Hi, we have a rental firm that wants a reception robot for hotel lobbies and trade fairs: a friendly white figure on a pedestal with a touchscreen in front. It stays where it's put. It should notice a guest, talk and listen, turn and nod its head and greet with its arms. They'd take 120 a year. These units move house every few weeks, and guests pull at them, lean on them and spill drinks on the screen. From the front it should look like a character, not a machine on a stick.

It runs indoors on 220 V and no more than 200 W, with a standard C14 inlet and a wired network socket. Keep it within 800 mm wide, 900 mm deep (cord apart) and 1.8 m high, and under 60 kg so two people can lift it. Use the firm's stock 21.5 inch open-frame touch display: 535 x 325 mm glass, VESA 100 holes, M4 mounts round the edge. All of the glass must lie between 700 and 1,100 mm above the floor, for wheelchair users. The head should turn at least 40 degrees each way, from centre to side within a second, and nod at least 8 degrees up and down. The arms should rise at least 70 degrees forward.

Now the rough part. A moving arm that somebody holds by its end must give way below 15 N. The arms have to survive 100 N at the end from any side, and 100 N anywhere on an arm mustn't tip the robot. The top of the head and the lower edge of the screen must each take 150 N straight down. Anyone at the screen must be able to stop all movement at once, with the screen still working and no restart until staff say so. Staff should be able to swap an arm in the lobby without opening the body, and the electrics belong behind a lock.

# The design

## What rough guests do to it

The abuse loads size this robot, not the greeting.

- 100 N at an arm's tip, 326 mm from the shoulder, is 33 N m. Lifting the arm takes under 1 N m.
- 100 N at shoulder height, 1,275 mm up, is 128 N m of tipping moment. At the crown, 1,560 mm up, it is 156.
- The push at shoulder height puts 100 N x 0.425 m = 43 N m into whatever joins figure to pedestal.
- 150 N acts on the crown, and again on the screen's lower edge, which overhangs the front.

## Main choices

| Question | Chosen | Rejected, and why |
|---|---|---|
| Staying upright | Plinth 790 mm square, feet 740 mm apart: 45 kg x 9.81 x 0.37 m = 163 N m | Plinth 690 mm square: 141 N m, so a push at the crown tips it. Feet under the 504 mm cabinet, about 454 mm apart: 100 N m, and ballast to regain 163 N m makes it 73 kg, over the limit |
| Carrying the figure | Post behind it, leaning 12 degrees into a notch in the back | A central post is as strong, but at 40 mm across it takes up the whole of the torso's pointed tip |
| Arm overload | Slipping detent at 2 N m, with hard stops on the arm's side | A rigid drive puts 33 N m on a servo that stalls at 3. A current limit does nothing for gears with the power off |
| Turning the head | Servo beside the neck, 2:1 gears | A servo on the axis blocks the way for the head's cables |
| Large covers | Vacuum-formed ABS | Injection moulds this large are hard to justify for 120 a year |

The figure stands on an 850 mm pedestal; its antennae end at about 1,625 mm. The screen slopes 25 degrees, with its middle at 890 mm.

## One servo, four axes

All axes use the same bought 12 V servo, rated at 1 N m, with an absolute encoder. I take 10 rad/s² for the starts and estimated masses.

| Axis | Needs | Drive gives |
|---|---|---|
| Arm | 0.5 kg x 9.81 x 0.13 m = 0.64 N m, plus 0.1 to start | 1 N m |
| Turn | 2.1 kg x (0.12 m)² x 10 = 0.3 N m | 1.8 N m |
| Nod | 1.3 kg x (0.12 m)² x 10 = 0.2 N m | 1 N m |

A spring 42 mm behind the nod axis offsets the head's forward weight.

Behind each servo sits the same coupling. Two sprung balls lie in V grooves of a hardened ring. At 60 N each, 13.8 mm from the axis, on 45 degree flanks with friction of 0.1, they let go at 2 x 60 x 0.0138 x 1.22 = 2.0 N m at most, and at 1.3 if the springs give only 40 N. The ring floats 0.8 mm, so the servo sees torque but no side load. After a slip, the servo finds its link again by running through its range.

## Shoulders that take 33 N m

- **Sideways pull:** two 6001 bearings with centres 37 mm apart take 33 / 0.037 = about 900 N each, against a static rating of 2,360 N. The 12 mm shaft sees 33 N m / 170 mm³ = about 190 MPa, so it is quenched and tempered 42CrMo4.
- **Push along the swing:** the detent slips and the arm runs to its stop. Two opposed 6 mm pins, 32 mm apart, take about 1,020 N each as a couple, which spares the bearings.
- **Frame:** the bearing housings are screwed to a 5 mm steel shoulder plate on a 3 mm aluminium spine. I estimate 155 and 130 MPa there, to be proved by a pull test.
- **Post:** 43 N m on a 40 x 2 mm tube is 20 MPa. A folded beam under the 1.5 mm deck spreads that load to the cabinet walls.

## A neck with a hole through it

The neck tube has an 18 mm bore for three leads and runs in two 6805 bearings. When the detent slips, the head sees 4 N m, or 107 N at the wheel's 37.5 mm pitch radius. On 12 mm wide, module 1.5 teeth that is about 15 MPa, so acetal will do against a steel pinion.

A steel yoke carries the nod axis. Under 150 N on the crown each side takes 75 N, 42.5 mm out from the servo bracket's screw holes: 3.2 N m on the 49 x 3 mm left between and beside them, 43 MPa. A pin stops the turn at 47 degrees; rubber sleeves stop the nod at 12.

The neck's length keeps fingers safe: with both axes on their stops, chin and shoulder stay at least 25 mm apart, as ISO 13854 asks. On a neck 25 mm shorter the gap would close to about 5 mm, where the nod's detent gives only at about 18 N, and nearer the nod axis the pinch is harder. The extra length adds 2.5 N m to a push at the crown.

## Materials and processes at 120 a year

| Pieces | Material | Process and what it asks |
|---|---|---|
| Torso, head, screen housing | ABS | Vacuum formed, routed: draft, and mounts that accept a varying wall |
| Visor | PC | Vacuum formed, routed |
| Arms, ball caps, eye mask, trim | Resin | Printed; hollow blades need drains |
| Antennae, carriers | PA12 | Powder printed |
| Cabinet, deck, beams, drip roof, handle plates | DC01 | Laser, bent, welded, powder coated |
| Base plate, post | S235 | Laser and bent, or sawn; welded, powder coated |
| Shoulder plate, yoke, screen stand | S235 | Laser, bent; the plate's screw holes are drilled after bending, so the bends can't shift them |
| Spine, cradle, brackets, tray, door | 5052-H32 | Laser, bent |
| Housings, hubs, neck tube | 6061-T6 | Turned, milled |
| Shoulder and nod shafts, detent rings | 42CrMo4 | Turned, milled; rings hardened |

Only the tool side of a formed shell is accurate. Inner carriers are therefore set in 1.5 mm of gap-filling adhesive while the shell's outside lies in a nest.

## Power, leads and stopping

A 12 V, 17 A supply feeds four fused branches. The latching stop button, on the cabinet's side by the guest's right hand, opens a relay and a MOSFET in the servo branch only. The computer and screen stay on. The relay feeds its own coil, so once open it stays open until staff press a key on the power board, behind the locked rear door; only then can they start the servos at the screen. The same holds after each switch-on.

Four cables rise inside the post. The head's leads pass through the neck, where their length takes the twist. The arms hold no wires.

## Building and swapping

The pedestal is welded, coated and wired first. Then come post and spine, neck, shoulders, head, torso shells, arms, screen and door. Each servo is centred on the bench and slid into its detent.

To change an arm, staff prise off the ball's magnetic cap and undo four M4 screws. The blade is symmetric, so one spare fits both sides. Supply, computer and power board share a tray that comes out through the locked rear door.

## Check against the brief

| Target | Verdict |
|---|---|
| 800 x 900 mm, 1.8 m | Met: 790 x 846 mm; about 1.63 m |
| Under 60 kg | To be tested on a scale: my sum of the pieces is about 56 kg. Tipping is reckoned with only 45, to stay on the safe side |
| Glass between 700 and 1,100 mm | Met: 821 to 959 mm |
| 220 V, 200 W | Met by calculation: about 110 W at 12 V in use (servos 43, computer and screen 49, the rest 18), plus the supply's losses. All four servos stalled would exceed 200 W briefly, so each is limited to twice its rated current: 86 + 49 + 18 = 153 W. That leaves 47 W for the supply's losses, which are 27 W at 85% efficiency |
| C14 inlet, network, stock display | Inlet and network met: IEC 60320 C14 and an RJ45 coupler in the back wall. Display to be checked: 535 x 325 mm glass and VESA 100 are as stocked, but the places of the eight M4 edge mounts are assumed, and must come from the firm's drawing before release |
| Turn 40, nod 8, arm 70 degrees | Met: 45, 10, 80 |
| Side within a second | To be tested: 0.75 s at 60 degrees/s, plus 0.1 s to start and stop, if the servo holds 120 |
| Held arm gives below 15 N | Met by calculation: 2 N m / 0.326 m = 6 N, plus about 2 N of weight |
| 100 N at the arm's end | To be tested: shaft, bearings and pins hold on paper; plate, spine and resin blade need proof |
| 100 N doesn't tip it | To be tested: a level push on an arm gives at most 131 N m, and one that slants upward about 144, against 163. At the 56 kg of my sum the robot resists 203 |
| 150 N on the head | To be tested: the yoke holds, the bonded dome needs proof |
| 150 N on the screen's edge | To be tested: 30 N m / 300 mm³ = 100 MPa where the stand's 200 x 3 mm plate meets its cheeks |
| Notices, hears and answers guests | To be tested: presence sensor, camera, microphones and speakers are fitted; the rest is software |
| Stop and staff reset | To be tested: the button cuts the servo power directly, and the relay stays open until staff press the key behind the rear door, but a raised arm may sink. If the unpowered gears don't hold its 0.64 N m, each shoulder must get a brake or a balancing spring |
| Arm swap | Met; the four screws need fresh thread lock |
| Electrics behind a lock | Missed in part: mains, supply and computer are locked in; the 12 V boards in the torso are only behind screws. A cam lock must tie the torso's back to the spine. Still to be worked out are its seat on the curved shell, between the speakers, and a cam that reaches the spine some 40 mm inside and turns behind it once the shell is on |
| Spills on the screen | To be tested: foam gasket and three drains |
| A character from the front | To be tested: the torso hides the post down to its foot, where the flange and two screws show |

These weak spots of my design stay open:

- 100 N sideways at the crown is 156 N m, and about 161 if it slants upward. From behind, with the front feet 478 mm ahead of the neck, a slanting push reaches about 164. Against 163 that tips the robot, should it weigh only 45 kg; if the scale shows so little, it needs ballast.
- The figure's seams aren't sealed. A sloping roof on the cabinet's wall keeps a spilled drink off the mains supply and sheds it in front of the tray; the mains inlet, just behind the roof's rear edge, the computer and the 12 V boards have no such roof. The inlet needs a hood, and the others need covers.
- The plinth's skirt clears the floor by under 10 mm, so no pallet truck fits under it, nor do fingers. Two people lift the robot by handles on the cabinet's sides, 700 mm up, about 28 kg each; plates welded inside spread the pull over the thin wall. Whether joints and bonds stand a move every few weeks isn't shown: packing and a vibration test have to be worked out.

Next:

1. Before release: the torso's lock and the hood and covers against spills, which the model that follows doesn't have.
2. Then, still before release: a weighing, a tipping test at crown and arms, a vibration test of the packed robot, and the other tests and checks in the table.

design.py (build123d, millimetres) builds the pieces and their assembly, and ends with product, the parts list, where each made piece names the folder of its shop programs. Its other words: bodies: what moves as one, the first standing still; joins: how the copies of a body hold; joints: a tree, each at 0 in the pose drawn; after: joints that move first; holds_by: the pair that keeps a setting, or hand, or load; couples: gears, screws, belts and cables; springs: their two ends; cables: drawn only; order: each copy with the way it comes from, and how far; show: about six seconds of the product at work; yearly: how many are made in a year; spec: the ratings, loads, sizes and flows of such a product; drives: what moves each axis; tools: tool points with their payload; tolerances: datums, sizes and fits that matter, by piece. Part 1 of 4:

FILE: design.py
"""Lobby reception robot: a figure with a turning, nodding head and two swinging arms, on a pedestal with a touchscreen."""
import math
from functools import cache

from build123d import *


LOW = (Align.CENTER, Align.CENTER, Align.MIN)
SIDES = (1, -1)
FRONT, BACK = -1, 1


def corners(x, y):
    return [(i * x, j * y) for i in SIDES for j in SIDES]


def polar(radius, angles):
    return [(radius * math.cos(math.radians(a)), radius * math.sin(math.radians(a))) for a in angles]


# ---- Fits and fastenings
BOND, FILM = 0.2, 0.1  # glue line; adhesive film under trim
BED = 1.5  # two-part polyurethane adhesive against the free side of a formed shell; it fills 0.5 to 3, so the wall may come out 1 thicker or 1.5 thinner
SEAM = 0.4  # gap between two covers
EDGE_BREAK = 0.4  # lead-in on turned pieces
PLAY = 0.3  # of a pilot or shaft in a laser-cut or printed hole
FLOAT_HOLE = 5.5  # where an M4 screw must find its place across bends
SEAT_FIT = 0.014  # a bearing's seat lies this much under its ring, near N7
CLEAR = {3: 3.4, 4: 4.5, 6: 6.6}  # ISO 273 medium
PITCH = {3: 0.5, 4: 0.7, 6: 1, 8: 1.25, 10: 1.5}
CLINCH_HOLE = {3: 4.2, 4: 5.4, 6: 8.7}  # self-clinching nuts and standoffs
INSERT_HOLE, INSERT_LENGTH = {3: 4, 4: 5}, {3: 4, 4: 6}  # knurled inserts: melted into ABS and nylon, bonded into resin
INSERT_HEAD_D, INSERT_HEAD_T = 8, 0.8  # of the M4 inserts: the frame bears on the head, which lies flush in its post
TAPPING_PILOT, TAPPING_DEPTH, TAPPING_BOSS = 2.3, 9, 8  # for 2.9 thread-forming screws
BOARD_T, BOARD_HOLE = 1.6, 3.2
STANDOFF_H = 10
CABLE_HOLE, BUSH_ROOM, BUSH_RIM, BUSH_L = 30, 31, 1, 9
POST_LANES = {"power": (5, 4, 7), "link": (4, -6, 4), "voice": (-5, 5, 3.5), "camera": (-5, -5, 3.5)}  # x, y and diameter of each cable in a grommet
SCREEN_LANES = {"power": (-8, 0, 4), "picture": (0, 0, 6), "touch": (8, 0, 4)}
DISPLAY_PORTS = {"power": -16, "picture": 0, "touch": 16}
CLIPS, CLIP_AXIS = [(side * 16, -42) for side in SIDES], 5.5

# ---- Axes. Heights in the figure are measured from the deck.
DECK_Z = 850
SHOULDER_Z, BALL_X = 425, 195
NOD_Z, HEAD_Z = 540, 547  # so high that a finger is safe between chin and shoulder
TURN_RANGE, TURN_STOP = 45, 47
NOD_RANGE, NOD_STOP = 10, 12
ARM_BACK, ARM_FORWARD, ARM_OVERRUN = 20, 80, 5

# ---- Torso skin. Rings from the tip, over the rim, to the neck: half width and height at the sides,
# depth and height at the chest, depth and height at the back, and how far the ring is a V.
TORSO_RINGS = [
    (8, 12, 8, 12, 8, 12, 0),
    (22, 12, 20, 12, 20, 12, 0),
    (49, 27, 44, 25, 44, 26, 0),
    (85, 68, 76, 62, 73, 66, 0),
    (113, 114, 102, 105, 94, 112, 0),
    (136, 168, 123, 150, 112, 166, 0.1),
    (152, 236, 137, 194, 124, 228, 0.4),
    (161, 315, 145, 234, 130, 286, 0.7),
    (166, 395, 149, 267, 133, 328, 1),
    (168, 431, 151, 284, 133, 351, 1),
    (169, 441, 149, 295, 131, 362, 1),
    (172, 454, 132, 360, 122, 392, 0.6),
    (171, 466, 119, 416, 115, 417, 0.1),
    (167, 476, 110, 428, 106, 428, 0),
    (152, 470, 96, 427, 93, 427, 0),
    (110, 452, 76, 426, 74, 426, 0),
    (78, 441, 56, 426, 56, 426, 0),
    (50, 432, 38, 426, 38, 426, 0),
    (30, 428, 24, 426, 24, 426, 0),
    (14, 426, 14, 426, 14, 426, 0),
]
CREASE_BLEND = 0.14
TORSO_TAPER, TORSO_MID_Z = 0.0003, 220  # each half narrows by this share a millimetre, as draft
TORSO_WALL = 2.8  # the mean, from 5 mm sheet
NECK_OPENING, SHOULDER_OPENING = 50, 40
POST_NOTCH_W, POST_NOTCH_Z = 46, 88
# Strips behind the seam, each side
STRIP_LAP, STRIP_T, STRIP_SCREW_Y, STRIP_BOSS_D, STRIP_BOSS_H = 16, 3, 9, 10, 7
FLANK_STRIP, FLANK_SCREW_RINGS = (13, 32), (14, 24, 31)  # rings of the smoothed skin, counted from the tip
SHOULDER_STRIP, SHOULDER_SCREW_RING = (42, 49), 45
SUNK_HEAD_D, SUNK_HEAD_H = 6.72, 1.86  # ISO 10642 M3

# ---- Chest
PANEL_WALL, TRIM_WALL = 1.4, 2.4
DISC_D, DISC_Z, DISC_RIM = 79, 360, 8
# Right edge of the grey panel, from the disc down round the wing to the tip: x, z, corner radius.
PANEL_EDGE = [(47, 367, 0), (57, 320, 200), (73, 215, 16), (107, 191, 100), (150, 156, 0), (150, 112, 0), (85, 179, 6.5), (74, 142, 150), (41, 70, 120), (26, 0, 0)]
SENSOR_Z, CAMERA_Z = 252, 183
SENSOR_BAR = [(43, 267, 10), (43, 237, 10)]  # right corners of each bar: x, z, radius
CAMERA_BAR = [(63, 193, 5), (65, 175, 5)]
LOWER_BAR = [(64, 133, 3.2), (47, 116, 8)]
SENSOR_LENS_D, SENSOR_RING_D, SENSOR_RING_Y, CAMERA_PORT_D = 15, 26, -152.5, 10
SENSOR_DOTS, SENSOR_DOT_D = [(19, SENSOR_Z + 4.5), (19, SENSOR_Z - 4.5)], 3  # two holes in the bar
MICS, MIC_PORT_D, MIC_PORT_H = [(side * 67, 414) for side in SIDES], 3, 6

# ---- Carriers bonded inside the shells
CARRIER_WALL = 2.5
CHEST_PEGS, CHEST_PEG_D, BACK_SPIGOT_D = [(0, 215), (32, 312), (-32, 312)], 8, 12  # three on each carrier enter holes in its shell, and end flush outside; the panel hides the pegs
CHEST_CARRIER = [(0, 398), (44, 398), (60, 421), (77, 421), (77, 341), (42, 310), (42, 238), (24, 210), (24, 160), (0, 160)]
BACK_CARRIER = [(0, 364), (44, 364), (70, 322), (70, 276), (46, 260), (12, 244), (0, 244)]
FRAME_FRONT_Y, FRAME_BACK_Y = -85, 90
UPPER_FIX_Z, LOWER_FIX_Z = 353, 255
UPPER_FRONT_X, LOWER_FRONT_X, UPPER_BACK_X = 60, 33, 28
FRONT_FIXINGS = [(side * x, z) for x, z in ((UPPER_FRONT_X, UPPER_FIX_Z), (LOWER_FRONT_X, LOWER_FIX_Z)) for side in SIDES]
BACK_FIXINGS = [(UPPER_BACK_X, UPPER_FIX_Z), (-UPPER_BACK_X, UPPER_FIX_Z), (0, LOWER_FIX_Z)]
FIXING_POST_D, FIXING_WELL_D, FIXING_FLOOR = 14, 9, 3
LIGHT_Y, LIGHT_OPENING, LIGHT_THROAT = -112, 66, 52
SENSOR_Y, SENSOR_SCREW_X, SENSOR_OPENING = -131, 19, 28
CAMERA_TILT, CAMERA_L, CAMERA_TIP_Y, CAMERA_SCREW_X = 30, 30, -133.4, 15  # it looks up at the face of a guest at the screen
CAMERA_OPENING, CAMERA_OPENING_Z = 16, 179
FRONT_OPENINGS = [([(0, DISC_Z)], LIGHT_OPENING), ([(0, SENSOR_Z)], SENSOR_OPENING), ([(0, CAMERA_OPENING_Z)], CAMERA_OPENING), (CHEST_PEGS, CHEST_PEG_D)]
MIC_Y, MIC_D, MIC_LENGTH = -93, 9, 6
SPEAKERS, SPEAKER_Y, SPEAKER_D, SPEAKER_EAR, SPEAKER_FLANGE = [(side * 38, 300) for side in SIDES], 100, 50, 29, 2.5
GRILLE_SLOTS, GRILLE_W = [(-14, 26), (-7, 38), (0, 42), (7, 38), (14, 26)], 3.4  # height from the speaker's middle, length

# ---- Head, about the centre of its sphere
HEAD_R, HEAD_DRAFT = 163, 3
HEAD_WALL, VISOR_WALL = 2.8, 2.4  # means, from 6 and 3 mm sheet
BEDDED_R = HEAD_R - HEAD_WALL - BED
CHIN_SEAM_Z, CHIN_Z, CHIN_FLAT_R, CHIN_DRAFT, CHIN_WALL = -13, -36, 120, 15, 2.7
CHIN_OPENING_D = 210
FACE_TILT = 50  # the visor and its window are trimmed along an axis that rises so much
VISOR_EDGE = [(0, 14), (38, 18), (73, 29), (99, 33), (121, 23), (135, 0), (139, -26), (135, -50), (122, -73), (101, -90), (75, -98), (50, -99), (25, -96), (0, -94)]
MASK_LAP, MASK_WALL = 6, 1.8
EYE_L, EYE_W, EYE_AZIMUTH, EYE_ELEVATION, EYE_SLANT = 51, 31, 30, 28, 24
DIFFUSER_R, DIFFUSER_T, EYE_TUBE_R, EYE_BOARD_R = 156, 2, 144, 140  # distances from the centre
ANTENNA_LEAN = 19.5
ANTENNA_STEM = [(10.5, -0.3), (7.6, 4), (6.2, 13), (4.6, 34), (3.7, 52), (4.8, 61), (7.2, 69), (8.2, 74)]  # radius, height
ANTENNA_H, ANTENNA_SPIGOT_D, ANTENNA_SPIGOT_END = 76, 8, -1.2  # the spigot is shorter than the thinnest wall
ANTENNA_HOLE_D = ANTENNA_SPIGOT_D + 0.3
ANTENNA_WASHER, ANTENNA_PAD, PAD_SQUEEZE, ANTENNA_SCREW_L = (16, 3.2, 1), (16, 3.2, 1.5), 0.3, 13  # steel on rubber: outside, bore, thickness
DOME_BLOCK_ANGLES, DOME_SCREW_R, DOME_BLOCK_SPAN = (70, 110, 250, 290), 114, 12
DOME_BLOCK_PAD = (CHIN_SEAM_Z + 1, 2)  # from and to, where it is bonded
SPACERS, SPACER_L = corners(80, 80), 60
COLLAR_R, COLLAR_WALL, COLLAR_TOP, COLLAR_FOOT_D = 104, 2, -10, 116
COLLAR_FLOOR = [(0, -111.5), (50, -105), (80, -96)]  # follows the saddle of the torso

# ---- Arm: ball and blade. Blade rows: way down from the ball's centre, offset outward, thickness, half breadth, edge radius.
BALL_R, BALL_FLAT, BALL_BLEND = 32, -22, 10
BLADE_ROWS = [(0, -6, 11, 30, 3.5), (20, -4.5, 18, 33, 3.5), (42, -2.5, 24, 38, 3.5), (80, 0, 31, 46, 3.5), (130, 1.5, 33, 50, 3.5), (185, 1, 31, 46, 3.5),
              (240, -2.5, 23, 35, 3.2), (282, -8, 14, 22, 2.8), (310, -12.5, 8, 11.5, 2.2), (326, -15.5, 4, 3.5, 1.3)]
BLADE_WALL, BLADE_HOLLOW_ROWS, BLADE_DRAIN_D = 2.5, 8, 3.5
ARM_LAY = 28  # the blade lies aslant in the piece, to fit the printer
BALL_ROOM_R, BALL_BORE_D, CAP_BORE_D, CAP_SEAT, PRY_NOTCH = 28.5, 43, 38, 24, (6, 1.5)

# ---- Bus servo, 45 x 25 x 36, with a 25-tooth disc horn
SERVO_L, SERVO_W, SERVO_H, SERVO_NOSE, SERVO_EAR, SERVO_EAR_T = 45, 25, 36, 10.5, 8, 3
SERVO_HOLES = [(x, side * 7) for x in (-SERVO_NOSE - SERVO_EAR / 2, SERVO_L - SERVO_NOSE + SERVO_EAR / 2) for side in SIDES]
HORN_D, HORN_FROM, HORN_TO, HORN_HOLES, HORN_OPENING = 20, 1, 5, polar(7, (45, 135, 225, 315)), 22
BRACKET_T, BRACKET_W, AXIS_H, BRACKET_FOOT = 2, 60, 52, 22
BRACKET_SCREWS = [(-12, side * 22) for side in SIDES]

# ---- Shafts and bearings of the nod and the turn's pinion
SHAFT_D, SHAFT_SHOULDER_D, SHAFT_FLAT_DEPTH, SHAFT_FLAT_L = 8, 12, 0.8, 6
SMALL_BEARING = (8, 22, 7, 12.5)  # 608 and 108: bore, outside, width, inner ring
FRAME_T = 3
HOLDER_PILOT_D, HOLDER_D, HOLDER_T, HOLDER_THROAT, HOLDER_BODY_D = 28, 52, 6, 19, 30
HOLDER_SCREWS = polar(20, (90, 210, 330))
SET_SCREW_L, NUT_ROOM = 8, 12

# ---- Shoulder, for 100 N at the arm's tip from any side: 33 N m, 900 N on a bearing and 1020 N on each of two stop pins
ARM_BEARING = (12, 28, 8, 17.1)  # 6001, C0 2360 N
ARM_SHAFT_D, ARM_SHOULDER_D, SPACER_BORE = ARM_BEARING[0], 17, 12.2
PLATE_T, SHOULDER_CHEEK_X, SHOULDER_CHEEK_W, EAR_W = 5, 144, 96, 24
SHOULDER_PILOT_D, SHOULDER_FLANGE_D, SHOULDER_BODY_D, SHOULDER_THROAT, SHOULDER_HOUSING_L, HOUSING_NOSE_L = 34, 62, 36, 25, 40, 5
SHOULDER_SCREWS = polar(25, (40, 140, 220, 320))  # no square, so that the stops can't be fitted a quarter turn off
ARM_END_PLAY = 0.06  # the spacer is so much longer than the housing's throat, which the bearings' own play takes up
STOP_PIN_D, STOP_PIN_L, ARM_STOP_R, ARM_STOP_GAP, ARM_STOP_ANGLES = 6, 20, 16, 1, (0, 180)
ARM_STOPS, STOP_PIN_HOLE = polar(ARM_STOP_R, ARM_STOP_ANGLES), STOP_PIN_D - 0.02
ARM_MIDDLE, ARM_SWING = (ARM_FORWARD - ARM_BACK) / 2, (ARM_FORWARD + ARM_BACK) / 2 + ARM_OVERRUN
ARM_HUB_D, ARM_HUB_NOSE, ARM_HUB_T, ARM_PILOT_D, ARM_WEB = 42, HOUSING_NOSE_L + ARM_STOP_GAP / 2, 9, 18, 8
ARM_HUB_FLOOR, ARM_HUB_HOLE, ARM_WASHER = 4, 10, (16, 8.4, 1.6)  # under the nut; ISO 7089 M8
ARM_SCREWS = polar(14, (45, 135, 225, 315))
SHAFT_X = SHOULDER_CHEEK_X + SHOULDER_HOUSING_L
WEB_X = SHAFT_X + ARM_HUB_NOSE + ARM_HUB_T
ARM_NUT_X = WEB_X + ARM_WEB - 0.5
MAGNET_D, MAGNET_T = 8, 3

# ---- Detent coupling between each servo and its shaft, measured from the servo's face
# Two pins of the drive hub slide in slots of a ring; across them, two spring plungers slide back to back in the shaft's head, with their balls in the ring's V grooves.
# The ring floats 0.8 every way, so the servo takes torque only. The balls climb out at 2 N m; the servo finds its link again by running through its range.
COUPLING_L = 24.5  # to the housing or pinion behind it
HUB_D, HUB_L, HUB_BOSS_L = 48, 6, 1.5
RING_FLOAT, RING_D, RING_BORE, RING_L, RING_LIP_D, RING_LIP_T = 0.8, 44, 31, 10.5, 22, 1.5
RING_RAMP = (1.5, 2.6)  # rise and length of the cone that presses the balls in as the ring is pushed on
DRIVE_PIN_D, DRIVE_PIN_L, DRIVE_PIN_R = 4, 12, 20
DRIVE_PINS, DRIVE_PIN_HOLE = polar(DRIVE_PIN_R, (90, 270)), DRIVE_PIN_D - 0.02
DRIVE_SLOT_R, DRIVE_SLOT_W, DRIVE_SLOT_DEPTH, RING_CORNER = DRIVE_PIN_R - RING_FLOAT, DRIVE_PIN_D + 0.1, 7.5, 0.5
SHAFT_HEAD_D, SHAFT_HEAD_L = 29, 9
RING_AT = HORN_TO + HUB_L + RING_FLOAT
SHAFT_HEAD_AT = RING_AT + RING_LIP_T + RING_FLOAT
DETENT_AT = SHAFT_HEAD_AT + SHAFT_HEAD_L / 2
PLUNGER_D, PLUNGER_L, DETENT_BALL_D, PLUNGER_STROKE, PLUNGER_PRESSED = 6, 15, 5, 1.6, 0.3
DETENT_HOLE, GROOVE_ROOT_R = PLUNGER_D + 0.1, 1.5
DETENT_R = PLUNGER_L + PLUNGER_STROKE - PLUNGER_PRESSED - DETENT_BALL_D / 2
GROOVE_APEX = DETENT_R + DETENT_BALL_D / math.sqrt(2)
SHOULDER_SERVO_X = SHOULDER_CHEEK_X - PLATE_T - COUPLING_L

# ---- Neck
NECK_BEARING = (25, 37, 7, 28.8)  # 6805
PLATE_Z = SHOULDER_Z - AXIS_H
YOKE_Z = NOD_Z - AXIS_H
NECK_HOUSING_D, NECK_HOUSING_L, NECK_PILOT_D, NECK_PILOT_L, NECK_THROAT = 56, 101, 40, 2.5, 33
NECK_WAIST_D, NECK_WAIST = 42, (14, 87)
NECK_FOOT_SCREWS, NECK_TOP_SCREWS, NECK_THREAD_DEPTH = polar(24, (45, 135, 225, 315)), polar(24, (20, 160, 200, 340)), 7
TUBE_BORE, TUBE_START, TUBE_SLIP_D, TUBE_SHOULDER_D, TUBE_FLANGE_D, TUBE_FLANGE_T = 18, -31, 24.94, 28.5, 58, 5
TUBE_PILOT_D, TUBE_PILOT_L = 24, 2.5
TUBE_TOP = YOKE_Z - FRAME_T - PLATE_Z
CIRCLIP_GROOVE_D, CIRCLIP_T, CIRCLIP_GROOVE_W = 23.9, 1.2, 1.3  # DIN 471 25
CIRCLIP_GROOVE = (-1.6, -1.6 + CIRCLIP_GROOVE_W)  # leaves the clip 0.4 under the lower bearing; the head's weight rests on the upper one
YOKE_SCREWS, TURN_STOP_R = corners(9, 19), 24
RETAINER_D, RETAINER_BORE, COLLAR_SCREWS = 88, 34, polar(37, (90, 210, 330))
MODULE, WHEEL_TEETH, PINION_TEETH, BACKLASH, GEAR_W, GEAR_TOP = 1.5, 50, 25, 0.2, 12, -8  # the detent lets go at 107 N on the teeth, 15 MPa in the wheel
TOOTH_ROOT_R = 0.3 * MODULE
GEAR_CENTRES = MODULE * (WHEEL_TEETH + PINION_TEETH) / 2
TURN_SERVO_Z = GEAR_TOP - GEAR_W - COUPLING_L
PINION_HOUSING_L, PINION_SEAT = 18, Pos(0, GEAR_CENTRES) * Rot(0, 0, 180)
PINION_JOURNAL_D = SHAFT_D - 0.02  # near f7: retaining compound keeps the inner rings from creeping on it
E_CLIP = (12, 6, 0.7)  # DIN 6799 6: outside, groove, thickness
E_CLIP_GROOVE = [PINION_HOUSING_L - TURN_SERVO_Z + z for z in (0.2, 1)]  # leaves the pinion 0.3 of end play
WHEEL_HUB_D, WHEEL_HUB_L, WHEEL_NOSE_D = 42, 10, 30
WHEEL_SCREW_Z = GEAR_TOP - GEAR_W - WHEEL_HUB_L / 2
GUARD_W, GUARD_DEPTH, GUARD_Y, GUARD_SCREWS = 100, -TURN_SERVO_Z - PLATE_T, (-38, 76), [(side * 63, y) for side in SIDES for y in (-28, 54)]
NOD_CHEEK_X, CRADLE_X, CRADLE_T, CRADLE_LEG_W = 68, 82, 3, 50
NOD_BEARING_X = NOD_CHEEK_X - FRAME_T
BORE_CLIP_D, BORE_CLIP_T, BORE_CLIP_ROOM = 23, 1, 2.5  # DIN 472 22
BORE_CLIP_GROOVE = (-FRAME_T - 1.2, -FRAME_T - 0.1)
NOD_SERVO_X = NOD_BEARING_X - BORE_CLIP_ROOM - COUPLING_L
CRADLE_Z = HEAD_Z + CHIN_Z + CHIN_WALL + SPACER_L
PIN_FLANGE_D, PIN_FLANGE_T, NOD_HUB_T, PIN_SCREWS = 32, 3, 8, polar(11.5, (90, 210, 330))
PIN_FLOAT = 2  # the idle side slides so far in its bearing
BUFFER_R, BUFFER_D, BUFFER_BORE, BUFFER_POST_D, BUFFER_L = 36, 11, 7.7, 8, 15
SPRING_AT, SPRING_D, SPRING_WIRE, SPRING_HOLE = (-30, 42), 8, 0.9, 3
SPRING_EYES = [(SPRING_AT[0], SPRING_AT[1] + side * SPRING_HOLE) for side in SIDES]  # each hook goes round the web between two holes

# ---- Post and frame
POST_D, POST_WALL, POST_LEAN, POST_Y, POST_TOP = 40, 2, 12, 65, 230
FLANGE_W, FLANGE_T, FLANGE_SCREWS = 100, 6, corners(40, 40)
SPINE_Y = POST_Y - (POST_TOP - FLANGE_T) * math.tan(math.radians(POST_LEAN))
POST_L = (POST_TOP - FLANGE_T) / math.cos(math.radians(POST_LEAN))
SPINE_Z, SPINE_X = POST_TOP + FLANGE_T, 78
PLATE_SCREW_X = SHOULDER_SERVO_X + BRACKET_SCREWS[0][0]
PLATE_SCREWS = [(side * PLATE_SCREW_X, 56) for side in SIDES]
CONTROLLER_SIZE, CONTROLLER_HOLES, CONTROLLER_Z = (94, 90), corners(42, 40), 302
VOICE_SIZE, VOICE_HOLES, VOICE_Z = (64, 46), corners(28, 19), 326
AMPLIFIER_SIZE, AMPLIFIER_HOLES, AMPLIFIER_Z = (50, 36), corners(21, 14), 274
LIGHT_SIZE, LIGHT_HOLES = (73, 32), [(side * 32, 0) for side in SIDES]
# Support cover, rows: height, front edge and half width there, waist and half width there, rear edge and half width there, rear corner radius.
COVER_ROWS = [(0, 46, 57, 140, 76, 184, 136, 8), (16, 46, 55, 139, 73, 182, 127, 8), (36, 45, 49, 133, 63, 175, 100, 10), (66, 44, 42, 120, 51, 159, 70, 14),
              (110, 44, 38, 100, 42, 134, 52, 16), (170, 44, 36, 72, 37, 102, 44, 16)]
COVER_WALL, COVER_GAP, COVER_SCREWS = 2.5, 1.5, [(side * 80, 166) for side in SIDES]

# ---- Pedestal
CABINET_W, CABINET_FRONT, CABINET_BACK, CABINET_R = 504, -402, 186, 30
CABINET_T, DECK_T, BASE_T, FOOT_H = 1.2, 1.5, 2.5, 35
CABINET_Y, CABINET_D = (CABINET_FRONT + CABINET_BACK) / 2, CABINET_BACK - CABINET_FRONT
BASE_W, BASE_R, BASE_SKIRT = 790, 30, 28
FEET = corners(BASE_W / 2 - 25, BASE_W / 2 - 25)
FOOT_HOLE = 12.8  # for the pilot of a weld nut DIN 929 M10
BEAM_W, BEAM_H, BEAM_T = 120, 30, 2
SCREEN_BEAM_W, SCREEN_BEAM_Y, SCREEN_HOLE_Y = 160, -272, -296
HANDLE_Z, HANDLE_SCREWS, HANDLE_FOOT_T, HANDLE_PLATE = 700, [(side * 80, 0) for side in SIDES], 6, (200, 50, 2)
ROOF_W, ROOF_L, ROOF_LIP, ROOF_SLOPE, ROOF_Y, ROOF_Z = 236, 375, 12, 5, -37.5, 300  # high enough for the tray to be lifted out under it
STAND_SCREWS = [(side * 120, y) for side in SIDES for y in (-244, -212)]  # behind the screen, where a driver comes from above
# The pedestal's back and inside
OPENING_W, OPENING_H, DOOR_Z, DOOR_LAP, DOOR_T = 310, 550, 420, 10, 2
HINGE_X, HINGE_OUT, HINGE_Z, HINGE_H, HINGE_LEAF, HINGE_T, HINGE_HOLES = -171, 5.5, (-200, 200), 50, 38, 2, [(30, 15), (30, -15)]
LOCK_X, LOCK_D, LOCK_FLATS, LOCK_L, LOCK_CAM_T, LOCK_PLAY = 135, 19, 16, 16, 2, 0.6
CAM_WASHER = (12, 4.3, 1.6)  # DIN 7349 M4; it covers the corners of the cam's square hole
DOOR_SLOTS, DOOR_EARTH = [(x, -240 + 12 * row) for x in (-70, 0, 70) for row in range(6)], (-120, -120)
FAN_AT, FAN_W, FAN_T, FAN_HOLES = (-130, 760), 80, 25, corners(35.75, 35.75)
FAN_SLOTS = [(-27, 40), (-18, 58), (-9, 68), (0, 72), (9, 68), (18, 58), (27, 40)]  # height from the fan's middle, length
STOP_AT, STOP_D = (300, 770), 22  # in the side wall, so far forward and up, by the guest's right hand; IEC 60947-5-1, 22.3 hole
INLET_AT, INLET_CUT, INLET_HOLES, INLET_FLANGE_T = (110, 91), (48, 28), [(0, 20), (0, -20)], 3  # IEC 60320 C14
INLET_MOUTH_X, INLET_PINS = 9, [(-7, -2), (0, 2), (7, -2)]
NETWORK_AT, NETWORK_D, NETWORK_FLANGE, NETWORK_HOLES = (-110, 91), 24, (26, 31), [(9.5, 12), (-9.5, -12)]  # D-size panel connector
EARTH_STUDS = [(200, 60), (-200, 60), (175, 0)]  # in the base: for inlet, door and supply
TRAY_W, TRAY_D, TRAY_T, TRAY_Y, TRAY_SCREWS, TRAY_POST = 296, 340, 2, -40, corners(134, 152), 12
TRAY_POST_D, TRAY_HOLE = 7.1, 5  # M4 self-clinching standoffs; the tray rests on their ends
TRAY_Z = FOOT_H + TRAY_POST
SUPPLY_AT, SUPPLY_SIZE, SUPPLY_HOLES = (84, 0), (115, 215, 30), corners(25, 75)
COMPUTER_AT, COMPUTER_SIZE, COMPUTER_HOLES = (-62, -80), (150, 110, 42), corners(55, 37)
POWER_AT, POWER_SIZE, POWER_HOLES = (-58, 88), (130, 96), corners(60, 43)

# ---- Screen, about the middle of its face
SCREEN_Y, SCREEN_H, SCREEN_SLOPE = -412, 40, 25
SCREEN_W, SCREEN_L, SCREEN_R, GLASS_T = 535, 325, 10, 3
PICTURE = (476, 268)
DISPLAY_FLANGE_T, DISPLAY_PANEL_T, DISPLAY_PANEL_Z = 1, 8.5, -12  # half a millimetre of air lies between panel and glass
GASKET_W, GASKET_T, GASKET_SQUEEZE = 8, 3, 1
GASKET_Z = -GLASS_T - DISPLAY_FLANGE_T - GASKET_T
HOUSING_ROWS = [(GASKET_Z + GASKET_SQUEEZE, 0, 10), (-18, 0.8, 10), (-32, 17, 12)]  # level, inset, corner radius
HOUSING_WALL, VESA = 2.5, corners(50, 50)  # VESA MIS-D 100
SCREEN_CABLE_V, PLUG_OPENING, PLUG_POCKET = 95, (58, 32, 6), (50, 26)  # for three plugs on edge
DRAINS, DRAIN_D = [(x, -134) for x in (-200, 0, 200)], 6
HOUSING_EDGE_R = 8
EDGE_MOUNT_X, EDGE_MOUNT_V, EDGE_MOUNT_D = 240, 137, 9  # M4 posts on the display's frame
EDGE_MOUNTS = corners(EDGE_MOUNT_X, EDGE_MOUNT_V) + [(side * x, v) for x, v in ((EDGE_MOUNT_X, 0), (EDGE_MOUNT_X / 3, -EDGE_MOUNT_V)) for side in SIDES]  # the stand holds the upper edge
EDGE_HOLE_D = 6  # lets the housing grow with heat
STAND_T, STAND_W, STAND_FROM, STAND_CHEEK, STAND_FOOT, STAND_HEEL = 3, 200, -66, (40, 140), 28, 40

# ---- Sockets and terminals, by where their leads go
SOCKET_H = 6
LIGHT_SOCKET = (20, 0)
CONTROLLER_SOCKETS = {"left arm": (-10, 38), "right arm": (-26, 38), "turn": (22, 38), "nod": (6, 38), "power": (-38, 16), "link": (24, -38), "amplifier": (41, -22),
                      "left eye": (-41, -4), "right eye": (-41, -15), "chest light": (-41, -26), "sensor": (-22, -38)}
POWER_SOCKETS = {"supply": (57, 0), "figure": (-56, 16), "computer": (20, -40), "screen": (-2, -40), "fan": (-24, -40), "stop": (-42, -40)}
VOICE_SOCKETS = {"usb": (26, -6), "left microphone": (12, 18), "right microphone": (-4, 18), "line": (-12, -18)}
AMPLIFIER_SOCKETS = {"power": (20, 0), "line": (-4, 13), "left speaker": (-20, -5), "right speaker": (-20, 5)}
SUPPLY_TERMINALS = {"earth": 38, "neutral": 29, "live": 20, "minus": -14, "plus": -32}
COMPUTER_PORTS = {"power": -60, "picture": -38, "touch": -16, "camera": 2, "voice": 20, "link": 38, "network": 58}


# ================================================================ shapes that several pieces share

def stepped(steps, start, inside=False):
    """Points (radius, z) along a row of (diameter, end) steps, with a lead-in on every outer corner. A step may name the rise and length of the one at its end."""
    lean = EDGE_BREAK if inside else -EDGE_BREAK
    points = []
    for k, (d, end, *ramp) in enumerate(steps):
        rise, run = ramp or (lean, EDGE_BREAK)
        before, after = (steps[i][0] if 0 <= i < len(steps) else d + 4 * lean for i in (k - 1, k + 1))
        r = d / 2
        points += [(r + lean, start), (r, start + EDGE_BREAK)] if (before - d) / lean > 3 else [(r, start)]
        points += [(r, end - run), (r + rise, end)] if (after - d) / lean > 3 else [(r, end)]
        start = end
    return points


def half_section(start, outside, inside=()):
    """The half section of a turned piece, from the steps of its outside and of its bore."""
    bore = stepped(inside, start, True) if inside else [(0, start), (0, outside[-1][1])]
    with BuildSketch(Plane.XZ) as section:
        Polygon(*stepped(outside, start), *bore[::-1], align=None)
    return section.sketch


def bend(flat, start, end, angle, thickness):
    """Adds a bend to the edge of a sheet that lies on the plane flat, left of start-end; a positive angle folds up.
    The inner radius is one thickness. Gives the plane of the next flat, with y away from the bend."""
    a, b, up = flat.from_local_coords(start), flat.from_local_coords(end), flat.z_dir
    axis = Axis(a + up * (2 * thickness if angle > 0 else -thickness), (a - b) * math.copysign(1, angle))
    add(Solid.revolve(Face(Wire.make_polygon([a, b, b + up * thickness, a + up * thickness])), abs(angle), axis))
    middle = axis.position + ((a + b) / 2 - axis.position).rotate(Axis((0, 0, 0), axis.direction), abs(angle))
    return Plane(middle, x_dir=a - b, z_dir=up.rotate(Axis((0, 0, 0), axis.direction), abs(angle)))


def circles(points, d):
    """Circles of diameter d in the open sketch."""
    with Locations(*points):
        Circle(d / 2)


def holes(points, d):
    """Holes of diameter d in the open sketch."""
    with Locations(*points):
        Circle(d / 2, mode=Mode.SUBTRACT)


def pillars(points, d, start, end, mode=Mode.ADD, plane=Plane.XY):
    """Round pillars, or holes, on the open part, from start to end along the plane's normal."""
    add([Solid.make_cylinder(d / 2, abs(end - start), Plane(plane.from_local_coords((x, y, min(start, end))), z_dir=plane.z_dir)) for x, y in points], mode=mode)


def bores(points, d, start, end, plane=Plane.XY):
    pillars(points, d, start, end, Mode.SUBTRACT, plane)


def flap(flat, width, length, thickness, hole_points=(), hole_d=0, radius=4):
    """A flange with rounded corners and holes, on the plane that a bend gave."""
    with BuildSketch(flat) as outline:
        Rectangle(width, length, align=(Align.CENTER, Align.MIN))
        fillet(outline.vertices().group_by(Axis.Y)[-1], radius)
        if hole_points:
            holes(hole_points, hole_d)
    extrude(outline.sketch, thickness)


def shifted(points, by):
    return [(x + by[0], y + by[1]) for x, y in points]


def mirrored(right):
    """A closed row of points from its right half, which runs from top to bottom."""
    return [*right, *((-x, *rest) for x, *rest in right[::-1] if x)]


def rounded_outline(points, plane=Plane.XZ):
    """A polygon through (x, y, corner radius) points."""
    with BuildSketch(plane) as outline:
        Polygon(*[p[:2] for p in points[::-1]], align=None)
        for x, y, radius in points:
            if radius:
                fillet(outline.vertices().sort_by_distance((x, y))[0], radius)
    return outline.sketch


def smoothed(rows, times=2):
    """Rows with their corners cut."""
    for _ in range(times):
        halves = [[(u + v) / 2 for u, v in zip(p, q)] for p, q in zip(rows, rows[1:])]
        eased = [[(u + 2 * v + w) / 4 for u, v, w in zip(p, row, q)] for p, row, q in zip(halves, rows[1:], halves[1:])]
        rows = [rows[0], *(row for pair in zip(halves, [*eased, rows[-1]]) for row in pair)]
    return rows


def ring_point(ring, side, turn):
    """A point of the torso's skin, turn radians round a ring from its right end."""
    width, side_z, vee = ring[0], ring[1], ring[6]
    depth, middle_z = ring[2:4] if side == FRONT else ring[4:6]
    across, y = math.cos(turn), depth * math.sin(turn)
    v_shape = (math.hypot(across, CREASE_BLEND) - CREASE_BLEND) / (math.hypot(1, CREASE_BLEND) - CREASE_BLEND)
    z = middle_z + (side_z - middle_z) * (vee * v_shape + (1 - vee) * across ** 2)
    taper = 1 - TORSO_TAPER * y
    return Vector(width * across * taper, side * y, TORSO_MID_Z + (z - TORSO_MID_Z) * taper)


SKIN_RINGS = smoothed(TORSO_RINGS)


def skin_at(i, side, turn):
    """A point of the skin on its i-th ring, and the outward normal there."""
    below, ring, above = (SKIN_RINGS[min(max(k, 0), len(SKIN_RINGS) - 1)] for k in (i - 1, i, i + 1))
    around = ring_point(ring, side, turn + 0.01) - ring_point(ring, side, turn - 0.01)
    normal = around.cross(ring_point(above, side, turn) - ring_point(below, side, turn)).normalized() * side
    if i in (0, len(SKIN_RINGS) - 1):
        normal = Vector(0, 0, 1 if i else -1)
    if abs(math.sin(turn)) < 1e-6:
        normal.Y = 0
    return ring_point(ring, side, turn) + Vector(0, side * SEAM / 2, 0), normal


@cache
def torso_body(side, grow=0.0):
    """The front or back half of the torso as a solid, its skin moved outward by grow."""
    steps = 40
    grid = [[at + normal * grow for k in range(steps + 1) for at, normal in [skin_at(i, side, k * math.pi / steps)]] for i in range(len(SKIN_RINGS))]
    skin = Face.make_surface_from_array_of_points(grid, tol=0.03, min_deg=3)
    tip, neck, *flanks = skin.edges().sort_by(Edge.length)
    chords = [Edge.make_line(end @ 0, end @ 1) for end in (tip, neck)]
    caps = [Face(Wire([end, chord])) for end, chord in zip((tip, neck), chords)]
    return Solid(Shell([skin, *caps, Face(Wire([*flanks, *chords]))])).fix()


def gear_outline(teeth):
    """An involute spur gear, 20 degrees, with a tooth on +x."""
    pitch, pressure = MODULE * teeth / 2, math.radians(20)
    base, root, tip = pitch * math.cos(pressure), pitch - 1.25 * MODULE, pitch + MODULE

    def half_angle(r):
        roll = math.acos(min(base / r, 1))
        return math.degrees((math.pi * MODULE / 2 - BACKLASH) / (2 * pitch) + math.tan(pressure) - pressure - math.tan(roll) + roll)

    with BuildSketch() as outline:
        with BuildLine():
            for middle in (k * 360 / teeth for k in range(teeth)):
                rising, falling = ([polar(r, [middle + way * half_angle(r)])[0] for r in (root, pitch, tip)] for way in (-1, 1))
                ThreePointArc(*rising)
                Line(rising[-1], falling[-1])
                ThreePointArc(*falling)
                Line(falling[0], polar(root, [middle + 360 / teeth - half_angle(root)])[0])
        make_face()
        fillet([corner for corner in outline.vertices() if Vector(corner).length < pitch], TOOTH_ROOT_R)
    return outline.sketch


# ================================================================ torso covers

FACING = Plane.XZ  # x across, y up; its normal points to the front
THROUGH = 200


def pierce(sketch, side=FRONT):
    extrude(sketch, THROUGH, dir=(0, side, 0), mode=Mode.SUBTRACT)


def grown(sketch, amount):
    with BuildSketch(FACING) as outline:
        add(FACING.to_local_coords(sketch))
        offset(amount=amount)
    return outline.sketch


def torso_shell(side):
    with BuildPart() as shell:
        add(torso_body(side))
        add(torso_body(side, -TORSO_WALL), mode=Mode.SUBTRACT)
        bores([(0, 0)], NECK_OPENING, SHOULDER_Z - 15, SHOULDER_Z + 15)
        for way in SIDES:
            bores([(0, SHOULDER_Z)], SHOULDER_OPENING, way * SHOULDER_CHEEK_X, way * BALL_X, Plane.YZ)
    return shell.part


def front_openings():
    with BuildSketch(FACING) as openings:
        for points, d in FRONT_OPENINGS:
            circles(points, d)
    return openings.sketch


def microphone_ports():
    with BuildSketch(FACING) as ports:
        with Locations(*MICS):
            SlotOverall(MIC_PORT_H, MIC_PORT_D, rotation=90)
    return ports.sketch


def make_torso_front():
    with BuildPart() as shell:
        add(torso_shell(FRONT))
        pierce(front_openings())
        pierce(microphone_ports())
    return shell.part


def post_notch():
    with BuildSketch(FACING) as notch:
        SlotOverall(2 * POST_NOTCH_Z, POST_NOTCH_W, rotation=90)
    return notch.sketch


def back_openings():
    with BuildSketch(FACING) as openings:
        circles(BACK_FIXINGS, BACK_SPIGOT_D)
        for rise, length in GRILLE_SLOTS:
            with Locations(*shifted(SPEAKERS, (0, rise))):
                SlotOverall(length, GRILLE_W)
    return openings.sketch


def seam_screw(i, way=1):
    """The frame of a screw behind the seam, on the skin's i-th ring; z points out of the skin."""
    turn = math.asin(STRIP_SCREW_Y / SKIN_RINGS[i][4])
    at, normal = skin_at(i, BACK, turn if way > 0 else math.pi - turn)
    return Location(Plane(at, z_dir=normal))


SEAM_SCREWS = [seam_screw(i, way) for way in SIDES for i in (*FLANK_SCREW_RINGS, SHOULDER_SCREW_RING)]


def countersink():
    """For an M3 screw; it runs on past a curved skin."""
    with BuildPart() as cone:
        for z in (-2.2, -0.6, 1):
            with BuildSketch(Plane.XY.offset(z)):
                Circle(SUNK_HEAD_D / 2 + z)
        loft()
    return cone.part


def make_torso_back():
    """Holds the speakers' grilles and the screws that close the torso"""
    with BuildPart() as shell:
        add(torso_shell(BACK))
        pierce(post_notch(), BACK)
        pierce(back_openings(), BACK)
        for screw in SEAM_SCREWS:
            bores([(0, 0)], CLEAR[3], -2 * TORSO_WALL, TORSO_WALL, Plane(screw))
        with Locations(*SEAM_SCREWS):
            add(countersink(), mode=Mode.SUBTRACT)
    return shell.part


STRIP_PLANE = Plane((0, 0, 0), x_dir=(0, 0, 1), z_dir=(0, 1, 0))  # a strip stands on its edge in its own axes


@cache
def seam_strip(rings, screw_rings):
    """Bonded in the front shell's left edge, it laps under the back shell, which is screwed to it"""
    inset, across = TORSO_WALL + BOND, [(k + 0.5) * STRIP_LAP / 2 for k in range(3)]
    rows = [[skin_at(i, side, math.asin(y / SKIN_RINGS[i][3 + side])) for side in (FRONT, BACK) for y in across[::side]] for i in range(rings[0], rings[1] + 1)]
    outer, inner = (Face.make_surface_from_array_of_points([[STRIP_PLANE.to_local_coords(at - normal * depth) for at, normal in row] for row in rows], tol=0.02, min_deg=3)
                    for depth in (inset, inset + STRIP_T))
    with BuildPart() as strip:
        add(Solid(Shell([outer, inner, *map(Face.make_surface_from_curves, outer.edges(), inner.edges())])).fix())
        Box(2 * HEAD_Z, 2 * BALL_X, 2 * STRIP_LAP, mode=Mode.INTERSECT)
        for screw in (Plane(Location(STRIP_PLANE).inverse() * seam_screw(i)).offset(-inset) for i in screw_rings):
            pillars([(0, 0)], STRIP_BOSS_D, -STRIP_BOSS_H, -STRIP_T / 2, plane=screw)
            bores([(0, 0)], INSERT_HOLE[3], -STRIP_BOSS_H, inset, screw)
    return strip.part


def other_side(left):
    with BuildPart() as right:
        mirror(left, about=Plane.XZ)
    return right.part


def make_left_flank_strip():
    return seam_strip(FLANK_STRIP, FLANK_SCREW_RINGS)


def make_right_flank_strip():
    return other_side(make_left_flank_strip())


def make_left_shoulder_strip():
    return seam_strip(SHOULDER_STRIP, (SHOULDER_SCREW_RING,))


def make_right_shoulder_strip():
    return other_side(make_left_shoulder_strip())


def disc_outline():
    with BuildSketch(FACING) as outline:
        circles([(0, DISC_Z)], DISC_D)
    return outline.sketch


def bar_outline(right):
    return rounded_outline(mirrored(right))


def panel_outline():
    with BuildSketch(FACING) as outline:
        add(FACING.to_local_coords(rounded_outline(mirrored(PANEL_EDGE))))
        circles([(0, DISC_Z)], DISC_D + 2 * DISC_RIM)
    return outline.sketch


def panel_windows():
    return [grown(window, SEAM) for window in (disc_outline(), *map(bar_outline, (SENSOR_BAR, CAMERA_BAR, LOWER_BAR)))]


def chest_skin(outline, wall=TRIM_WALL, gap=FILM):
    """What lies on the front shell within an outline."""
    with BuildPart() as skin:
        extrude(outline, THROUGH, dir=(0, FRONT, 0))
        add(torso_body(FRONT, gap + wall), mode=Mode.INTERSECT)
        add(torso_body(FRONT, gap), mode=Mode.SUBTRACT)
    return skin.part


def make_chest_panel():
    with BuildPart() as panel:
        add(chest_skin(panel_outline(), PANEL_WALL, BOND))
        for window in panel_windows():
            pierce(window)
    return panel.part


def make_chest_disc():
    return chest_skin(disc_outline())


def make_sensor_bar():
    with BuildPart() as bar:
        pillars([(0, SENSOR_Z)], SENSOR_RING_D, -SENSOR_Y, -SENSOR_RING_Y, plane=FACING)
        fillet(bar.edges().sort_by(Axis.Y)[0], 1)
        add(torso_body(FRONT, TRIM_WALL / 2), mode=Mode.SUBTRACT)
        add(chest_skin(bar_outline(SENSOR_BAR)))
        bores([(0, SENSOR_Z)], SENSOR_RING_D - 7, -SENSOR_RING_Y - 0.8, THROUGH, FACING)
        bores([(0, SENSOR_Z)], SENSOR_LENS_D + 2 * SEAM, 0, THROUGH, FACING)
        bores(SENSOR_DOTS, SENSOR_DOT_D, 0, THROUGH, FACING)
    return bar.part


def make_camera_bar():
    with BuildPart() as bar:
        add(chest_skin(bar_outline(CAMERA_BAR)))
        bores([(0, CAMERA_Z)], CAMERA_PORT_D, 0, THROUGH, FACING)
    return bar.part


def make_lower_bar():
    return chest_skin(bar_outline(LOWER_BAR))


def behind_shell(side, right_edge, depth):
    """The torso's inside within a carrier's outline, up to a depth under the skin."""
    with BuildPart() as core:
        with BuildSketch(FACING.offset(-side * 60)) as outline:
            Polygon(*mirrored(right_edge)[::-1], align=None)
            fillet(outline.vertices(), 5)
        extrude(amount=THROUGH, dir=(0, side, 0))
        add(torso_body(side, -depth), mode=Mode.INTERSECT)
    return core.part


def carrier_bed(side, right_edge, *openings):
    """The adhesive between a carrier and its shell, with openings (points, diameter)"""
    with BuildPart() as bed:
        add(behind_shell(side, right_edge, TORSO_WALL))
        add(torso_body(side, -TORSO_WALL - BED), mode=Mode.SUBTRACT)
        for points, d in openings:
            bores(points, d, 0, -side * THROUGH, FACING)
    return bed.part


def chest_bed():
    return carrier_bed(FRONT, CHEST_CARRIER, *FRONT_OPENINGS, (MICS, MIC_PORT_H))


def back_bed():
    return carrier_bed(BACK, BACK_CARRIER, (SPEAKERS, SPEAKER_D - 5), (BACK_FIXINGS, BACK_SPIGOT_D))


def carrier(side, right_edge, bosses, pegs, hole_d):
    """A plate that follows the inside of a shell, with bosses (points, diameter, the plane of their ends), and pegs that enter the shell's holes.
    While its bed cures, the shell's outside and the pegs' ends lie in one nest, so the wall's thickness places nothing"""
    with BuildPart() as room:
        add(torso_body(side, -TORSO_WALL - BED - CARRIER_WALL))
        for points, d, end in bosses:
            bores(points, d, 0, -side * THROUGH, end)
    with BuildPart() as peg_ends:
        pillars(pegs, hole_d - PLAY, 0, -side * THROUGH, plane=FACING)
        add(torso_body(side), mode=Mode.INTERSECT)
    with BuildPart() as plate:
        add(behind_shell(side, right_edge, TORSO_WALL + BED))
        add(peg_ends.part.solids())
        add(room.part, mode=Mode.SUBTRACT)
    return plate.part


CAMERA_SEAT = Plane(Location((0, CAMERA_TIP_Y, CAMERA_Z), (90 - CAMERA_TILT, 0, 0))).offset(BOARD_T - CAMERA_L)
CHEST_SCREWS = [(shifted(LIGHT_HOLES, (0, DISC_Z)), FACING.offset(-LIGHT_Y)), ([(side * SENSOR_SCREW_X, SENSOR_Z) for side in SIDES], FACING.offset(-SENSOR_Y)),
                ([(side * CAMERA_SCREW_X, 0) for side in SIDES], CAMERA_SEAT)]
SPEAKER_SCREWS = [(x, z + side * SPEAKER_EAR) for x, z in SPEAKERS for side in SIDES]

def make_chest_carrier():
    """Ties the front shell to the frame, and holds its light, sensor, camera and microphones"""
    bosses = [(FRONT_FIXINGS, FIXING_POST_D, FACING.offset(-FRAME_FRONT_Y)), (MICS, MIC_D + 4, FACING.offset(-MIC_Y)), *((points, TAPPING_BOSS, seat) for points, seat in CHEST_SCREWS)]
    with BuildPart() as part:
        add(carrier(FRONT, CHEST_CARRIER, bosses, CHEST_PEGS, CHEST_PEG_D))
        for points, d in (([(0, DISC_Z)], LIGHT_THROAT), ([(0, SENSOR_Z)], SENSOR_OPENING), (MICS, MIC_PORT_H)):
            bores(points, d, 0, THROUGH, FACING)
        bores([(0, 0)], CAMERA_OPENING, 0, 2 * CAMERA_L, CAMERA_SEAT)
        bores(FRONT_FIXINGS, INSERT_HOLE[4], 0, -FRAME_FRONT_Y + INSERT_LENGTH[4] + 2, FACING)
        bores(FRONT_FIXINGS, INSERT_HEAD_D + PLAY, 0, -FRAME_FRONT_Y + INSERT_HEAD_T, FACING)
        bores(MICS, MIC_D + BOND, 0, -MIC_Y + MIC_LENGTH, FACING)
        for points, seat in CHEST_SCREWS:
            bores(points, TAPPING_PILOT, 0, TAPPING_DEPTH, seat)
    return part.part


def make_back_carrier():
    """Ties the back shell to the frame, and holds the speakers"""
    seat = FACING.offset(-SPEAKER_Y)
    bosses = [(BACK_FIXINGS, FIXING_POST_D, FACING.offset(-FRAME_BACK_Y)), (SPEAKERS, SPEAKER_D + 3, seat), (SPEAKER_SCREWS, TAPPING_BOSS, seat)]
    with BuildPart() as part:
        add(carrier(BACK, BACK_CARRIER, bosses, BACK_FIXINGS, BACK_SPIGOT_D))
        bores(SPEAKERS, SPEAKER_D - 5, 0, -THROUGH, FACING)
        bores(BACK_FIXINGS[:2], CLEAR[4], 0, -THROUGH, FACING)
        bores(BACK_FIXINGS[2:], FLOAT_HOLE, 0, -THROUGH, FACING)
        bores(BACK_FIXINGS, FIXING_WELL_D, -FRAME_BACK_Y - FIXING_FLOOR, -THROUGH, FACING)
        bores(SPEAKER_SCREWS, TAPPING_PILOT, 0, -SPEAKER_Y - TAPPING_DEPTH, FACING)
    return part.part


def cover_body(inset):
    sections = []
    for z, front, front_x, waist, waist_x, rear, rear_x, radius in COVER_ROWS:
        edge = [(rear_x - 2.5 * inset, rear - 1.2 * inset, radius - inset), (waist_x - 1.2 * inset, waist, 30 + inset), (front_x - inset, front + inset, 10 - inset)]
        sections.append(rounded_outline(mirrored(edge), Plane.XY.offset(z)))
    with BuildPart() as body:
        loft(sections)
    return body.part


def make_support_cover():
    """Hides the post behind the torso's tip."""
    with BuildPart() as room:
        add(cover_body(COVER_WALL))
        bores(COVER_SCREWS, FIXING_POST_D, 0, THROUGH)  # wells for two screws
    with BuildPart() as cover:
        add(cover_body(0))
        add(room.part, mode=Mode.SUBTRACT)
        add(torso_body(BACK, COVER_GAP), mode=Mode.SUBTRACT)
        with Locations((0, POST_Y, 0)):  # passes over the post and its flange
            Box(FLANGE_W + 4, FLANGE_W + 4, 2 * (FLANGE_T + 5), mode=Mode.SUBTRACT)
        with Locations((0, POST_Y / 2, 0)):
            Box(POST_NOTCH_W, POST_Y, 2 * POST_NOTCH_Z, mode=Mode.SUBTRACT)
        bores(COVER_SCREWS, FLOAT_HOLE, 0, FIXING_FLOOR)
        bores(COVER_SCREWS, FIXING_WELL_D, FIXING_FLOOR, THROUGH)
    return cover.part


# ================================================================ head

FACE = Rot(90 - FACE_TILT, 0, 0)
EYES = [Rot(0, 0, side * EYE_AZIMUTH) * Rot(90 - EYE_ELEVATION, 0, 0) * Rot(0, 0, -side * EYE_SLANT) for side in SIDES]
ANTENNAE = [Rot(0, side * ANTENNA_LEAN, 0) * Pos(0, 0, HEAD_R) for side in SIDES]
CHIN_SCREWS, DOME_BLOCK_SIDE = polar(DOME_SCREW_R, DOME_BLOCK_ANGLES), Plane.XZ.rotated((0, 0, -DOME_BLOCK_SPAN / 2))


def skirt_radius(radius, z):
    """The dome leaves its sphere on a cone of the draft angle."""
    draft = math.radians(HEAD_DRAFT)
    return radius / math.cos(draft) - z * math.tan(draft)


def dome_body(radius, bottom=CHIN_SEAM_Z):
    with BuildPart() as body:
        with BuildSketch(Plane.XZ):
            with BuildLine():
                crown = CenterArc((0, 0), radius, HEAD_DRAFT, 90 - HEAD_DRAFT)
                Polyline(crown @ 1, (0, bottom), (skirt_radius(radius, bottom), bottom), crown @ 0)
            make_face()
        revolve()
    return body.part


def visor_outline(grow=0.0):
    with BuildSketch() as outline:
        with BuildLine():
            Spline(*mirrored(VISOR_EDGE)[::-1], periodic=True)
        make_face()
        if grow:
            offset(amount=grow)
    return outline.sketch


def make_head_dome():
    with BuildPart() as dome:
        add(dome_body(HEAD_R))
        add(dome_body(HEAD_R - HEAD_WALL), mode=Mode.SUBTRACT)
        extrude(FACE * visor_outline(), THROUGH, dir=Plane(FACE).z_dir, mode=Mode.SUBTRACT)
        for antenna in ANTENNAE:
            bores([(0, 0)], ANTENNA_HOLE_D, -10, 5, Plane(antenna))
    return dome.part


def ball_solid(radius):
    """A sphere with its seam to the rear, away from what is cut from it."""
    return Solid.make_sphere(radius, Plane((0, 0, 0), x_dir=(0, 0, -1), z_dir=(0, 1, 0)))


def make_visor():
    with BuildPart() as visor:
        extrude(visor_outline(-SEAM), THROUGH, dir=(0, 0, 1))
        add(ball_solid(HEAD_R), mode=Mode.INTERSECT)
        add(ball_solid(HEAD_R - VISOR_WALL), mode=Mode.SUBTRACT)
    return visor.part


def behind_visor(grow, radius):
    with BuildPart() as core:
        extrude(visor_outline(grow), THROUGH, dir=(0, 0, 1))
        add(ball_solid(radius), mode=Mode.INTERSECT)
    return core.part


def make_eye_mask():
    """Its land carries the visor into the window, its rim is bedded behind the dome's wall, and it has a light box for each eye.
    While the bed cures, dome and visor lie in one nest, which leaves them flush"""
    land = HEAD_R - VISOR_WALL - BOND
    eyes = [Plane(FACE.inverse() * eye) for eye in EYES]
    with BuildPart() as room:
        add(ball_solid(BEDDED_R - MASK_WALL))
        add(behind_visor(-2 * SEAM - MASK_WALL, land - MASK_WALL))
        for eye in eyes:
            with BuildSketch(eye.offset(EYE_TUBE_R)):
                Ellipse(EYE_L / 2 + 2, EYE_W / 2 + 2)
            extrude(amount=30, mode=Mode.SUBTRACT)
            bores(LIGHT_HOLES, TAPPING_BOSS, EYE_BOARD_R, THROUGH, eye)
    with BuildPart() as mask:
        add(ball_solid(BEDDED_R))
        add(behind_visor(-2 * SEAM, land))
        extrude(visor_outline(MASK_LAP), THROUGH, dir=(0, 0, 1), mode=Mode.INTERSECT)
        add(room.part, mode=Mode.SUBTRACT)
        for eye in eyes:
            for start, grow in ((DIFFUSER_R, BOND), (EYE_BOARD_R, -1.2)):
                with BuildSketch(eye.offset(start)):
                    Ellipse(EYE_L / 2 + grow, EYE_W / 2 + grow)
                extrude(amount=30, mode=Mode.SUBTRACT)
            bores(LIGHT_HOLES, INSERT_HOLE[3] + BOND, EYE_BOARD_R, EYE_BOARD_R + 2 * INSERT_LENGTH[3], eye)
    return mask.part


def mask_bed():
    """The adhesive between the mask's rim and the dome"""
    with BuildPart() as bed:
        add(behind_visor(MASK_LAP, HEAD_R - HEAD_WALL))
        extrude(visor_outline(SEAM), THROUGH, dir=(0, 0, 1), mode=Mode.SUBTRACT)
        add(ball_solid(BEDDED_R), mode=Mode.SUBTRACT)
    return bed.part


def make_eye_diffuser():
    with BuildPart() as diffuser:
        with BuildSketch():
            Ellipse(EYE_L / 2, EYE_W / 2)
        extrude(amount=DIFFUSER_T)
    return diffuser.part


def chin_body(inset, top=CHIN_SEAM_Z - SEAM):
    rim, rim_z, draft = skirt_radius(HEAD_R, CHIN_SEAM_Z), CHIN_SEAM_Z - SEAM, math.radians(CHIN_DRAFT)
    rise = (rim_z - CHIN_Z) / 2
    outside = Edge.make_bezier((CHIN_FLAT_R, CHIN_Z), (CHIN_FLAT_R + 10, CHIN_Z), (rim - rise * math.tan(draft), rim_z - rise), (rim, rim_z))
    with BuildPart() as body:
        with BuildSketch(Plane.XZ):
            with BuildLine():
                turn = Spline(*[outside @ (k / 12) + (outside % (k / 12)).rotate(Axis.Z, 90) * inset for k in range(13)], tangents=(outside % 0, outside % 1))
                Polyline(turn @ 1, turn @ 1 + outside % 1 * 2 * -CHIN_Z, (0, -CHIN_Z), (0, CHIN_Z + inset), turn @ 0)
            make_face()
            split(bisect_by=Plane.ZX.offset(top), keep=Keep.BOTTOM)
        revolve()
    return body.part


def make_chin_pan():
    with BuildPart() as pan:
        add(chin_body(0))
        add(chin_body(CHIN_WALL), mode=Mode.SUBTRACT)
        bores([(0, 0)], CHIN_OPENING_D, CHIN_Z, 0)
        bores(SPACERS + CHIN_SCREWS, CLEAR[3], CHIN_Z, 0)
    return pan.part


def make_dome_block():
    """Stands on the chin pan and takes its screw. It is bedded in the dome on a jig that takes the dome by its rim and outside"""
    floor, wall, (low, high) = CHIN_Z + CHIN_WALL, BEDDED_R, DOME_BLOCK_PAD
    with BuildPart() as block:
        with BuildSketch(DOME_BLOCK_SIDE):
            Polygon((DOME_SCREW_R - 7, floor), (CHIN_FLAT_R, floor), (skirt_radius(wall, low), low), (skirt_radius(wall, high), high),
                    (wall - 4, high), (wall - 8, low + 5), (CHIN_FLAT_R - 2, floor + 9), (DOME_SCREW_R - 7, floor + 9), align=None)
        revolve(revolution_arc=DOME_BLOCK_SPAN)
        bores([(DOME_SCREW_R, 0)], INSERT_HOLE[3], floor, floor + 6.5)
    return block.part


def block_bed():
    """The adhesive between a block and the dome"""
    inner, outer = ([(skirt_radius(radius, z), z) for z in DOME_BLOCK_PAD] for radius in (BEDDED_R, HEAD_R - HEAD_WALL))
    with BuildPart() as bed:
        with BuildSketch(DOME_BLOCK_SIDE):
            Polygon(*outer, *inner[::-1], align=None)
        revolve(revolution_arc=DOME_BLOCK_SPAN)
    return bed.part
